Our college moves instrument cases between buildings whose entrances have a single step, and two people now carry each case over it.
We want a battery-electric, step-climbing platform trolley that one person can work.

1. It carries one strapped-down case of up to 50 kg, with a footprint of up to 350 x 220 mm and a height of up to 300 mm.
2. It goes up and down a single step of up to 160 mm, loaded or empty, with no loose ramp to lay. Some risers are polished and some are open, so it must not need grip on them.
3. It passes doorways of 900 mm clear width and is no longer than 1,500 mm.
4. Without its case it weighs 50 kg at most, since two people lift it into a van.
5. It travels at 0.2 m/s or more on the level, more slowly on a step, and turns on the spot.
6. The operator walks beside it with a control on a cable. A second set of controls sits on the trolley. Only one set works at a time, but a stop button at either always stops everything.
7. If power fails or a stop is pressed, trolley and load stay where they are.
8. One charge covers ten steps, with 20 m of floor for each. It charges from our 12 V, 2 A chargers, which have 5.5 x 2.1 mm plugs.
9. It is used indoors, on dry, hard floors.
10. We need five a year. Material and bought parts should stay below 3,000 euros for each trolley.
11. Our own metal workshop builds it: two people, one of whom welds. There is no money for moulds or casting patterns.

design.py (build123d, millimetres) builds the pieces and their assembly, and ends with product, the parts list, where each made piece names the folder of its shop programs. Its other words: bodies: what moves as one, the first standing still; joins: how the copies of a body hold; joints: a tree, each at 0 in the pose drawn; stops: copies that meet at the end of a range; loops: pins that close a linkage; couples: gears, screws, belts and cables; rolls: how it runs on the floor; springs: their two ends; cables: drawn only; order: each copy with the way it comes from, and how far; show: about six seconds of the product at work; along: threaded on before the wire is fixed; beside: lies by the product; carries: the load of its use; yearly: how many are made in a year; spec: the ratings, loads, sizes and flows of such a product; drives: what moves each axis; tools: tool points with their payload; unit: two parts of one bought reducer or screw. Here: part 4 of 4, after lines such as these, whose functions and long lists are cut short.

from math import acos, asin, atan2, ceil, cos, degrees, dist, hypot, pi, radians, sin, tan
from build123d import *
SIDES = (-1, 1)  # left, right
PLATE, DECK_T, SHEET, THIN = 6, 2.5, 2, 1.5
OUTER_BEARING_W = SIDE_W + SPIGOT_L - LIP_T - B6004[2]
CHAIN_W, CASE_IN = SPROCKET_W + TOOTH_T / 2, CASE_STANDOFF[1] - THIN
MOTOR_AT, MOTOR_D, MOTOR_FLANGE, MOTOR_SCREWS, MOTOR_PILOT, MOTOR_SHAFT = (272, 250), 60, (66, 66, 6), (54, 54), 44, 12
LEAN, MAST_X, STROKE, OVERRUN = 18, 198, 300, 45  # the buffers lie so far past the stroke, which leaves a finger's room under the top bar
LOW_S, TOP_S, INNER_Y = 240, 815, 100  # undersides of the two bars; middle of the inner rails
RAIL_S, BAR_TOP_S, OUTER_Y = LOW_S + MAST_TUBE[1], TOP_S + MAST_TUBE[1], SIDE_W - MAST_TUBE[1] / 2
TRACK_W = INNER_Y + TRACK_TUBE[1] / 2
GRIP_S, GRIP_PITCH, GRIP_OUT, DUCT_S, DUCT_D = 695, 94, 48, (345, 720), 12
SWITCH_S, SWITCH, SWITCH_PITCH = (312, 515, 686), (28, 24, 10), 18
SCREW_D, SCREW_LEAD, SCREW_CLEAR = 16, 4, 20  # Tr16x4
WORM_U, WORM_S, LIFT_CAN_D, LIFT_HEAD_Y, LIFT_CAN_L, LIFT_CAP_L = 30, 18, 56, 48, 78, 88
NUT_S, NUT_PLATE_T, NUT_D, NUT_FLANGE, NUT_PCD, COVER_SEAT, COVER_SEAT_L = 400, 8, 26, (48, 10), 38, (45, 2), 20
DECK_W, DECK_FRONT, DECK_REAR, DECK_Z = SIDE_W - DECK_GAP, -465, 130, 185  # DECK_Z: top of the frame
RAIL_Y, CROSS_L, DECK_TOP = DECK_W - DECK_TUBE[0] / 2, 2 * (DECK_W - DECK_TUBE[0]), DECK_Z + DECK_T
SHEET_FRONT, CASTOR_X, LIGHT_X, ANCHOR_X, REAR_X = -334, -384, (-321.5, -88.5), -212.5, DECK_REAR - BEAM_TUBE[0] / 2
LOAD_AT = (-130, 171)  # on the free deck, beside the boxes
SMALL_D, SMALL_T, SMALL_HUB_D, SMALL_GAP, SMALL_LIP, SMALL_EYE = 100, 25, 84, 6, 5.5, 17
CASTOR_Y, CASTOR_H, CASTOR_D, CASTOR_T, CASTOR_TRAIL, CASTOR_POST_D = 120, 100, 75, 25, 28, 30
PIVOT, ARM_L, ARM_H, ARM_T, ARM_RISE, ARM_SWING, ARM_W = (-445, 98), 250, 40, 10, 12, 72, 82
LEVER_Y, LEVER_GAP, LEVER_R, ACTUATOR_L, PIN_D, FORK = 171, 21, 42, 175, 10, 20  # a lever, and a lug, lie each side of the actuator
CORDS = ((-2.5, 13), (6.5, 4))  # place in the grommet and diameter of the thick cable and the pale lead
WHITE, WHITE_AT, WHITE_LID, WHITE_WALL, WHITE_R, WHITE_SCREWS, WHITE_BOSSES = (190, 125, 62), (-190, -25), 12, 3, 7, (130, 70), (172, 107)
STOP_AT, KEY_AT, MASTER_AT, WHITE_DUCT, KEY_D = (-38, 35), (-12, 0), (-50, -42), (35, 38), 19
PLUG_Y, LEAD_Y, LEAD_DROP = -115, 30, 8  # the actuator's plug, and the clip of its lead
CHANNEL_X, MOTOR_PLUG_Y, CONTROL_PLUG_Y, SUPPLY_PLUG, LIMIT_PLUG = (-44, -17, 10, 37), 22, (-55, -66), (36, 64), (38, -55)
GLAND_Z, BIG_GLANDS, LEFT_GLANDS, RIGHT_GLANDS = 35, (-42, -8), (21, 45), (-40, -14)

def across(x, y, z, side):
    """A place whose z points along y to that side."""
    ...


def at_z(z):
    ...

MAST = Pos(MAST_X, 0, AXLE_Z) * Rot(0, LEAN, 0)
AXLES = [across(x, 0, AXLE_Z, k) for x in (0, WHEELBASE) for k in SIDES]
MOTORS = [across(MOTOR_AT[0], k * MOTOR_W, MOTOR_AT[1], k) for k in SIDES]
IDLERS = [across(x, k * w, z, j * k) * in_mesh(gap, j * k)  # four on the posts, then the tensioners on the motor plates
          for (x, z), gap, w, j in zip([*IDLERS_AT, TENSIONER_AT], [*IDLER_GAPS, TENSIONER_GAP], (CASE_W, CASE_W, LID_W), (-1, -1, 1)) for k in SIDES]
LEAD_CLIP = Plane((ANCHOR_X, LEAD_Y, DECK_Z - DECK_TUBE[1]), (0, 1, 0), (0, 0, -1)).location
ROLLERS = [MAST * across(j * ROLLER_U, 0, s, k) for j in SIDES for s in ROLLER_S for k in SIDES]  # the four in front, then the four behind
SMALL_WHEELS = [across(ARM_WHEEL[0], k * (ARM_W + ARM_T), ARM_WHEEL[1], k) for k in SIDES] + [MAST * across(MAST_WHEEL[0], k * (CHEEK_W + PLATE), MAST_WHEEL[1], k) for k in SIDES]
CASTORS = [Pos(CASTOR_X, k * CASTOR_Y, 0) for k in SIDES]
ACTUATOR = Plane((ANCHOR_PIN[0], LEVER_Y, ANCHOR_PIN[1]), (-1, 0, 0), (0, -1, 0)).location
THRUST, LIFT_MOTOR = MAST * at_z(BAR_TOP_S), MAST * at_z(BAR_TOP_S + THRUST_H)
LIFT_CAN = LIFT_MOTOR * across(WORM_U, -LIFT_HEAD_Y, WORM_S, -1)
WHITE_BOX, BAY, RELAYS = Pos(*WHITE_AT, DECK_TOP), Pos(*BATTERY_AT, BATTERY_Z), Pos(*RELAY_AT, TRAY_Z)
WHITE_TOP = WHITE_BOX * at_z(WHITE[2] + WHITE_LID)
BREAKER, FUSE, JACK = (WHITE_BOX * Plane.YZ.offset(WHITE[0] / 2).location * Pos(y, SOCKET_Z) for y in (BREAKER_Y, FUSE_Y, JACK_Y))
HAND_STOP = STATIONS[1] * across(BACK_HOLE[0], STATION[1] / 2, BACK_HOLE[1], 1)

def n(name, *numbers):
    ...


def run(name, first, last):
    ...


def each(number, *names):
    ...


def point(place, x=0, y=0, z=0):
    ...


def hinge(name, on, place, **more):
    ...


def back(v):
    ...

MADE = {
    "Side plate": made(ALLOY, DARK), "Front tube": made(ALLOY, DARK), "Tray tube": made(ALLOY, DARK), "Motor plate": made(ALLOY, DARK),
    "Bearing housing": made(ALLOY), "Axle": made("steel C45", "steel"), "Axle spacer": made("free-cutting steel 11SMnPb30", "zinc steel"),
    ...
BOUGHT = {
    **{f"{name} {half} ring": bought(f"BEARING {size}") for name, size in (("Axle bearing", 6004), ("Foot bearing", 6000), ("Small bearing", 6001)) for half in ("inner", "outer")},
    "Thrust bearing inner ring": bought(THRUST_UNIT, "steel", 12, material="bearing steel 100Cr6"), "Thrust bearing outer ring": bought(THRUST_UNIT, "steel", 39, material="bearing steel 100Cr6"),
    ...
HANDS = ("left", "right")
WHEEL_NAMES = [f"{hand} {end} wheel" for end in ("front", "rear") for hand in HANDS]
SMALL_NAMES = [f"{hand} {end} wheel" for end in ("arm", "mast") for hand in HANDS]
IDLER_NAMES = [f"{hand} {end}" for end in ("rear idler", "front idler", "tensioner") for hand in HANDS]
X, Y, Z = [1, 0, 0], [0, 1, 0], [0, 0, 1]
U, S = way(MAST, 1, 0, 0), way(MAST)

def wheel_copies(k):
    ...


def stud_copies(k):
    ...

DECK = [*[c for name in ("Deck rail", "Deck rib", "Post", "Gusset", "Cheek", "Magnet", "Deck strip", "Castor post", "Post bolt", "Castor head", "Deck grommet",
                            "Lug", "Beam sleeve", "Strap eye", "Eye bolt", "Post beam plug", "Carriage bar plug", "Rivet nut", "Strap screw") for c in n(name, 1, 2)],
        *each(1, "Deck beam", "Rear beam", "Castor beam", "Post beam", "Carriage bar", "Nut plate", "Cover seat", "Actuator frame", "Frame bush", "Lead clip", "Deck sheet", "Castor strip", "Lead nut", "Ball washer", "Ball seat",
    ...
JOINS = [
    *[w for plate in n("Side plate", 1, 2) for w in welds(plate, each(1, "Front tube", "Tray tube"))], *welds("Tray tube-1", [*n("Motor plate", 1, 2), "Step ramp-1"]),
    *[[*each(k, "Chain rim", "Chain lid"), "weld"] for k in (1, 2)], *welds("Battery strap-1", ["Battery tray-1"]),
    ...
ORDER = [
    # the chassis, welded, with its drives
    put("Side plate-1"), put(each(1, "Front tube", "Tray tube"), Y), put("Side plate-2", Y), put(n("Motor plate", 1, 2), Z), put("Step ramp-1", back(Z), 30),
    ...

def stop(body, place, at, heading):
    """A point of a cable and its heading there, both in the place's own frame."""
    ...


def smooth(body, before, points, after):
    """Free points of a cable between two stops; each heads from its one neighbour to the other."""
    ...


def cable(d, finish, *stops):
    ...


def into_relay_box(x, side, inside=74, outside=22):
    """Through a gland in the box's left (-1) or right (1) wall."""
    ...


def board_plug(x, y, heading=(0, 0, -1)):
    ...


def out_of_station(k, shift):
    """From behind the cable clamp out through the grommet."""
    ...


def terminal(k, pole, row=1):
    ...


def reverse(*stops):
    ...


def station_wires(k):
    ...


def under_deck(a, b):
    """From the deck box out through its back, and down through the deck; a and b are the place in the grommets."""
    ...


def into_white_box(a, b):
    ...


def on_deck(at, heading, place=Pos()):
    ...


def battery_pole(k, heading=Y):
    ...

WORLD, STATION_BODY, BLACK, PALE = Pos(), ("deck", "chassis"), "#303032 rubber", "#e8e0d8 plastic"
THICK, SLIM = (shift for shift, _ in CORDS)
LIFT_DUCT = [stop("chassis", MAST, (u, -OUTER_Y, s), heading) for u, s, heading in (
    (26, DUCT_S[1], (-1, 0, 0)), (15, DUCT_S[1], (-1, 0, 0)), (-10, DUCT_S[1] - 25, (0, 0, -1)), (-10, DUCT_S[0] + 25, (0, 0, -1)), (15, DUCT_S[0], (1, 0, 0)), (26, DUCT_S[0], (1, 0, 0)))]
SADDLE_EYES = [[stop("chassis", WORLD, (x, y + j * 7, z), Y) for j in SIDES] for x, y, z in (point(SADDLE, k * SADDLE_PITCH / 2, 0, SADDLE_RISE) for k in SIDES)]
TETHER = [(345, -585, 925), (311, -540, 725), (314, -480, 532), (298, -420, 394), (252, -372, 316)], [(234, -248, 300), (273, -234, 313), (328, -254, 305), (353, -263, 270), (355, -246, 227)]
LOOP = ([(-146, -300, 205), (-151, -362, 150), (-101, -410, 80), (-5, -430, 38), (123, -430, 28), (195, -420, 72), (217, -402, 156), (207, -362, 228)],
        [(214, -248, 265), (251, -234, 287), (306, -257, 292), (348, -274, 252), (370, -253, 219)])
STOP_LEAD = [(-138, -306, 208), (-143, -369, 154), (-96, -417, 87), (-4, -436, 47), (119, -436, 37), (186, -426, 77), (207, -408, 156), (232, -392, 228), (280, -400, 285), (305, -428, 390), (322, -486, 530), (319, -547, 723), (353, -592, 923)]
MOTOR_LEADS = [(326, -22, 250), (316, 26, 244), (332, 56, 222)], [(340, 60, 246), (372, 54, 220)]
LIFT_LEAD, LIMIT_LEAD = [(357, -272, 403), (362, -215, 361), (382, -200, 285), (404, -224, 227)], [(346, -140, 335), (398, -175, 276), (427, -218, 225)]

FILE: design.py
# Supply: one rail, 12 V from the 12 Ah battery under the deck, through the 30 A breaker and the master switch, which isolates everything,
#   then by 2 x 4 mm2 in the deck loop to J1. The controller keeps it to 26 A: lift and arms never run together.
#   The charging socket lies behind the breaker and its own 3.15 A fuse, for a 2 A charger.
# Control: 12 V, 0.5 A behind a 3 A fuse, and 5 V from it for the controller.
# Stop: K1 and K2 lie in series before all drivers and brakes. One contact of each button cuts K1's plus, the other K2's minus; both loops go out by the deck loop,
#   along the pale lead and back by the tether. A short between them blows the 3 A fuse, and the controller reads a welded contact before it drives.
# Left and right motor: MOSFET bridges of U1 and U2, limited to 10 A, plugs J5 and J6, 4 x 1 mm2 with the brakes, which Q5 and Q10 lift only while the bridge holds the motor.
# Arm actuator: U3, limited to 6 A, plug J7, two cores of the deck loop, the deck box's terminal strip, then 2 x 1 mm2 by its plug; it has its own end switches.
# Lift motor: U4, limited to 6 A going up (2200 N) and 1.5 A going down (500 N), plug J8, 2 x 1.5 mm2 inside the left rail. Each bridge has a shunt and a 15 A fuse.
# Reed switches, J4: the bottom one trips 5 mm before the buffers, the top one at 295 mm, 50 mm before them, and the lift runs out softly; the middle one sounds a buzzer as each magnet passes it.
# Travel: ramps of 0.5 m/s2 up to 0.26 m/s; with the deck above its bottom reed, or while the arms move, 0.15 m/s2 up to 0.05 m/s. The brakes set at standstill.
# Toggles: deck box by J2, hand box by J3, each on inputs of its own. The key gives the common return to one box or to neither. There are no encoders.
# The deck box's strip takes 18 ways: battery 2, actuator 2, control 2, commons 2, stop loops 2, toggles 8.
CABLES = [
    *[cable(CORDS[0][1], BLACK, out_of_station(k, THICK)[0], *smooth(bodies, out_of_station(k, THICK)[1], free, eye[0]), *smooth("chassis", eye[1], held, into_relay_box(x, -1, 78, 27)[0]), into_relay_box(x, -1, 78)[1])
      for k, bodies, (free, held), eye, x in zip((1, 0), ("chassis", ["deck"] * 3 + ["chassis"] * 5), (TETHER, LOOP), SADDLE_EYES, BIG_GLANDS)],
    cable(CORDS[1][1], PALE, terminal(0, 8, -1), out_of_station(0, SLIM)[0], *smooth(["deck"] * 3 + ["chassis"] * 10, out_of_station(0, SLIM)[1], STOP_LEAD, reverse(out_of_station(1, SLIM)[1])[0]),
          *reverse(terminal(1, 8, -1), out_of_station(1, SLIM)[0])),
    cable(4, "grey plastic", into_relay_box(BIG_GLANDS[0], -1, 78)[1], stop("chassis", RELAYS, (-24, -59, 36), X), board_plug(-4, CONTROL_PLUG_Y[1], (0.2, -0.3, -1))),
    cable(4, "grey plastic", into_relay_box(BIG_GLANDS[1], -1, 78)[1], board_plug(-2, CONTROL_PLUG_Y[0])),
    cable(3, "red plastic", into_relay_box(BIG_GLANDS[1], -1, 78)[1], stop("chassis", RELAYS, (4, -5, 42), Y), board_plug(CHANNEL_X[2], MOTOR_PLUG_Y)),
    *[cable(4, colour, into_relay_box(BIG_GLANDS[1], -1, 78)[1], stop("chassis", RELAYS, (24 + k * 3, 0, 44), Y), board_plug(SUPPLY_PLUG[0] + k * 3.6, SUPPLY_PLUG[1]))
      for colour, k in zip(("red plastic", "black plastic"), SIDES)],
    *[cable(6, BLACK, *smooth("chassis", stop("chassis", WORLD, (MOTOR_AT[0] + MOTOR_D / 2, k * 45, MOTOR_AT[1]), X), points, into_relay_box(gland_x, 1)[0]), into_relay_box(gland_x, 1)[1],
            stop("chassis", RELAYS, (x, MOTOR_PLUG_Y + 24, 37), back(Y)), board_plug(x, MOTOR_PLUG_Y))
      for k, gland_x, x, points in zip(SIDES, RIGHT_GLANDS, CHANNEL_X, MOTOR_LEADS)],
    cable(6, BLACK, stop("chassis", LIFT_CAN, (17, 0, LIFT_CAN_L + LIFT_CAP_L - 4), Z), stop("chassis", MAST, (52, -262, TOP_S + 30), (0.2, -0.5, -1)),
          stop("chassis", MAST, (52, -OUTER_Y + 4, DUCT_S[1] + 26), (0, -0.2, -1)), *LIFT_DUCT[:-1], *smooth("chassis", LIFT_DUCT[-1], LIFT_LEAD, into_relay_box(LEFT_GLANDS[0], -1)[0]),
          into_relay_box(LEFT_GLANDS[0], -1)[1], stop("chassis", RELAYS, (CHANNEL_X[3], MOTOR_PLUG_Y - 24, 37), Y), board_plug(CHANNEL_X[3], MOTOR_PLUG_Y)),
    *[cable(4, "#70767e plastic", *[stop("chassis", MAST, (6, -TRACK_W - 3, s), back(Z)) for s in (b - SWITCH[1] / 2, a + SWITCH[1] / 2)]) for a, b in zip(SWITCH_S, SWITCH_S[1:])],
    cable(4, "#70767e plastic", stop("chassis", MAST, (-4, -TRACK_W - 5, SWITCH_S[0] - SWITCH[1] / 2), back(Z)), *smooth("chassis", stop("chassis", MAST, (20, -TRACK_W - 9, RAIL_S + 4), X), LIMIT_LEAD, into_relay_box(LEFT_GLANDS[1], -1)[0]),
          into_relay_box(LEFT_GLANDS[1], -1)[1], board_plug(*LIMIT_PLUG)),
    *station_wires(0), *station_wires(1),
    cable(4, PALE, terminal(1, 8), stop("chassis", HAND_STOP, (15, 0, -THIN - 22), back(X))),
    # battery, breaker and master switch, and the charging socket
    cable(4, "red plastic", battery_pole(0), on_deck((-170, 55, 158), (0.6, 0.3, -1)), on_deck((-161, 38, 140), back(Y)), on_deck((-158, 17, 162), Z), *into_white_box(-3, 3), on_deck((0, -6, -WHITE_WALL - 32), Z, BREAKER)),
    cable(4, "red plastic", on_deck((0, 6, -WHITE_WALL - 32), back(Z), BREAKER), on_deck((-15, -45, -54), back(X), WHITE_TOP), on_deck((*MASTER_AT, -WHITE_WALL - 30), Z, WHITE_TOP)),
    cable(4, "red plastic", terminal(0, 0), *under_deck(-3, -3), *[on_deck((x, y, DECK_Z - 38), back(X)) for x, y in ((-20, -5), (-120, 16))], *into_white_box(3, 3),
          on_deck((-25, -10, -56), (-1, -1, 0), WHITE_TOP), on_deck((MASTER_AT[0], MASTER_AT[1] + 10, -WHITE_WALL - 30), Z, WHITE_TOP)),
    cable(4, "black plastic", terminal(0, 1), *under_deck(-3, 3), on_deck((-20, 2, DECK_Z - 38), back(X)), on_deck((-100, 36, DECK_Z - 32), back(X)), battery_pole(1, back(Y))),
    cable(2, "red plastic", on_deck((0, 6, -WHITE_WALL - 32), back(Z), BREAKER), on_deck((-12, 3, -46), X, FUSE), on_deck((0, 0, -32), Z, FUSE)),
    cable(2, "red plastic", on_deck((5.25, 0, -24), X, FUSE), on_deck((0, 0, -13), Z, JACK)),
    cable(2, "black plastic", battery_pole(1), on_deck((-140, 20, 168), back(X)), *into_white_box(3, -3), on_deck((3.25, 0, -11), back(X), JACK)),
    # key and the deck's stop button, and the actuator
    cable(5, BLACK, terminal(0, 4), *under_deck(3, -3), *[on_deck((x, y, DECK_Z - 45), back(X)) for x, y in ((-20, -10), (-120, 11))], *into_white_box(-3, -3), on_deck((KEY_AT[0] + 7.5, KEY_AT[1], -27), back(X), WHITE_TOP)),
    cable(4, PALE, on_deck((KEY_AT[0], KEY_AT[1] + 7.5, -27), (0.5, 1, 0), WHITE_TOP), on_deck((STOP_AT[0] + 15, STOP_AT[1], -WHITE_WALL - 22), (-1, 0.4, 0), WHITE_TOP)),
    cable(5, BLACK, terminal(0, 2), *under_deck(3, 3), on_deck((-25, 15, DECK_Z - 54), (-1, 0.4, 0)), *[on_deck((0, y, LEAD_DROP), back(Y), LEAD_CLIP) for y in (8, -8)], on_deck((-310, PLUG_Y + 40, DECK_Z - 58), (-1, -1.5, 0)),
          on_deck((CASTOR_X + 31, PLUG_Y, DECK_Z - 17), Z)),
    cable(5, BLACK, stop("deck", WORLD, (CASTOR_X + 33, PLUG_Y + 28, DECK_Z - 8), Y), stop("deck", WORLD, (CASTOR_X + 33, 0, DECK_Z - 12), Y), stop("deck", WORLD, (-325, 55, 140), (1, 0.5, -0.3)),
          stop("actuator", ACTUATOR, (32, 0, 57), back(Z))),
]

product = {
    "name": "Electric step-climbing platform trolley",
    "yearly": 5,
    "pieces": {**{name: {"folder": name.lower().replace(" ", "_"), **piece} for name, piece in MADE.items()}, **BOUGHT},
    "bodies": {
        "chassis": n("Side plate", 1, 2),
        **{name: wheel_copies(k) for k, name in enumerate(WHEEL_NAMES, 1)},
        **{f"{hand} motor": each(k, "Drive shaft", "Motor sprocket", "Set screw") for k, hand in enumerate(HANDS, 1)},
        "screw": each(1, "Lead screw", "Lift hub", "Thrust bearing inner ring", "Thrust washer", "Thrust nut", "Foot bearing inner ring"),
        "deck": DECK,
        **{name: [f"Idler sprocket-{k}"] for k, name in enumerate(IDLER_NAMES, 1)},
        **{f"roller {k}": [f"Roller-{k}", *n("Small bearing outer ring", k, k + 8)] for k in range(1, 9)},
        "arms": ["Arm shaft-1", *n("Lever", 1, 2), *n("Arm", 1, 2), *run("Cross pin", 1, 4), *stud_copies(1), *stud_copies(2)],
        "actuator": ["Actuator-1"], "push rod": ["Actuator rod-1", "Clevis pin-2", "Pin clip-2"],
        **{name: each(k, "Small hub", "Small tyre") for k, name in enumerate(SMALL_NAMES, 1)},
        **{f"{hand} castor": [f"Castor fork-{k}"] for k, hand in enumerate(HANDS, 1)},
        **{f"{hand} castor wheel": [f"Castor wheel-{k}"] for k, hand in enumerate(HANDS, 1)},
    },
    "joins": JOINS,
    "joints": [
        *[hinge(name, "chassis", a * at_z(OUTER_BEARING_W), axis=Y) for name, a in zip(WHEEL_NAMES, AXLES)],
        *[hinge(f"{hand} motor", "chassis", m, axis=Y) for hand, m in zip(HANDS, MOTORS)],
        *[hinge(name, "chassis", i * at_z(CASE_IN / 2), axis=Y) for name, i in zip(IDLER_NAMES, IDLERS)],
        {"name": "lift", "type": "slide", "on": "chassis", "moves": "deck", "at": point(MAST, z=NUT_S), "axis": S, "range": [0, STROKE + OVERRUN]},
        hinge("screw", "chassis", THRUST),
        *[hinge(f"roller {k}", "deck", r * at_z(INNER_Y)) for k, r in enumerate(ROLLERS, 1)],
        hinge("arms", "deck", across(PIVOT[0], 0, PIVOT[1], -1), range=[0, ARM_SWING]),
        hinge("actuator", "deck", ACTUATOR, range=[-2.5, 0.5]),
        {"name": "push rod", "type": "slide", "on": "actuator", "moves": "push rod", "at": point(ACTUATOR, 140), "axis": back(X), "range": [0, 50]},
        *[hinge(name, on, w * at_z(SMALL_GAP + SMALL_T / 2), axis=Y) for name, on, w in zip(SMALL_NAMES, ("arms", "arms", "deck", "deck"), SMALL_WHEELS)],
        *[hinge(f"{hand} castor", "deck", c * at_z(CASTOR_H - 12)) for hand, c in zip(HANDS, CASTORS)],
        *[hinge(f"{hand} castor wheel", f"{hand} castor", c * across(CASTOR_TRAIL, 0, CASTOR_D / 2, 1)) for hand, c in zip(HANDS, CASTORS)],
    ],
    "stops": [{"joint": "lift", "at": 0, "between": ["Deck rail-1", "Deck buffer-1"]}, {"joint": "lift", "at": STROKE + OVERRUN, "between": ["Cheek-1", "Top buffer-1"]}],
    "loops": [{"between": ["push rod", "arms"], "at": point(ACTUATOR, ACTUATOR_L), "axis": Y}],
    "couples": [
        *[{"follows": f"{hand} front wheel", "drive": f"{hand} rear wheel", "between": n("Axle sprocket", k, k + 2), "belt": f"Drive chain-{k}"} for k, hand in enumerate(HANDS, 1)],
        *[{"follows": f"{hand} motor", "drive": f"{hand} rear wheel", "between": [f"Motor sprocket-{k}", f"Axle sprocket-{k + 2}"], "belt": f"Drive chain-{k}"} for k, hand in enumerate(HANDS, 1)],
        *[{"follows": name, "drive": f"{HANDS[k % 2]} rear wheel", "between": [f"Idler sprocket-{k + 1}", f"Axle sprocket-{k % 2 + 3}"], "belt": f"Drive chain-{k % 2 + 1}", "crossed": True} for k, name in enumerate(IDLER_NAMES)],
        {"follows": "screw", "drive": "lift", "ratio": -360 / SCREW_LEAD, "between": ["Lead screw-1", "Lead nut-1"], "unit": True},
    ],
    "springs": [{"copy": "Screw cover-1", "from": ["chassis", point(MAST, z=TOP_S)], "to": ["deck", point(MAST, z=NUT_S + NUT_PLATE_T)]}],
    "rolls": {"along": back(X), "wheels": [*[[name, f"Tyre-{k}"] for k, name in enumerate(WHEEL_NAMES, 1)], *[[f"{hand} castor wheel", f"Castor wheel-{k}"] for k, hand in enumerate(HANDS, 1)]]},
    "drives": [
        # 8 N m at 6 A and 50 rpm through 12 to 24 teeth, at 95%; the peak is the bridge's limit of 10 A. Turning on the spot with 50 kg takes 11 to 14.5 N m
        *[{"joint": f"{hand} rear wheel", "by": each(k, "Drive gearhead", "Drive shaft"), "rated": 15.2, "peak": 25, "speed": 150, "brake": True} for k, hand in enumerate(HANDS, 1)],
        # Tr16x4 at 35% takes 2.4 N m for 1300 N; the peak is the bridge's limit of 6 A; worm and screw lock themselves
        {"joint": "lift", "by": ["Lift gearhead-1", "Lift hub-1"], "rated": 1300, "peak": 2200, "speed": 6.7},
        # 4000 N on the 42 mm lever, at the ends of its swing and in the middle; carrying the loaded deck over a step takes about 104 N m
        {"joint": "arms", "by": ["Actuator-1", "Actuator rod-1"], "rated": 136, "peak": 168, "speed": 7},
    ],
    "tools": [{"on": "Deck sheet-1", "at": [*LOAD_AT, DECK_TOP], "payload_kg": 50}],
    "carries": [{"on": ["Deck sheet-1"], "newtons": 490}],
    "cables": CABLES,
    "order": ORDER,
    "beside": ["Station base-2"],
    # It climbs a step of up to 160 mm in reverse, with the load strapped down, since the deck slopes 33 degrees on the way. With 30 kg or more the mass centre lies ahead of
    # the front axle, so the lift alone tips it: the nose stays on the floor, on the castors to 16 degrees, then on the arm wheels. Empty or with less, lift and travel run in turn:
    # the deck goes up a little, the trolley backs, and its ramp rides up the step's edge and lifts the rear axle until the nose is down again. Past its balance the lift tips it on alone.
    # It creeps back until the front tyres meet the riser; the deck comes down and the arms swing down until it stands level; it backs on, and the arms swing up.
    "show": [{"move": {"roll": -100}, "seconds": 0.5}, {"move": {"lift": 200, "roll": -300}, "seconds": 1.3}, {"move": {"lift": 295}, "seconds": 0.5},
             {"move": {"roll": -550}, "seconds": 0.6}, {"move": {"lift": 180, "arms": 70}, "seconds": 1.2},
             {"move": {"roll": -750}, "seconds": 0.9}, {"move": {"arms": 0}, "seconds": 0.8}, {"move": {"lift": 0}, "seconds": 0.9}],
    "spec": {"grams": 45200, "volts": 12, "watts": 290, "loads": [{"joint": "arms", "newton_metres": 104}]},
}
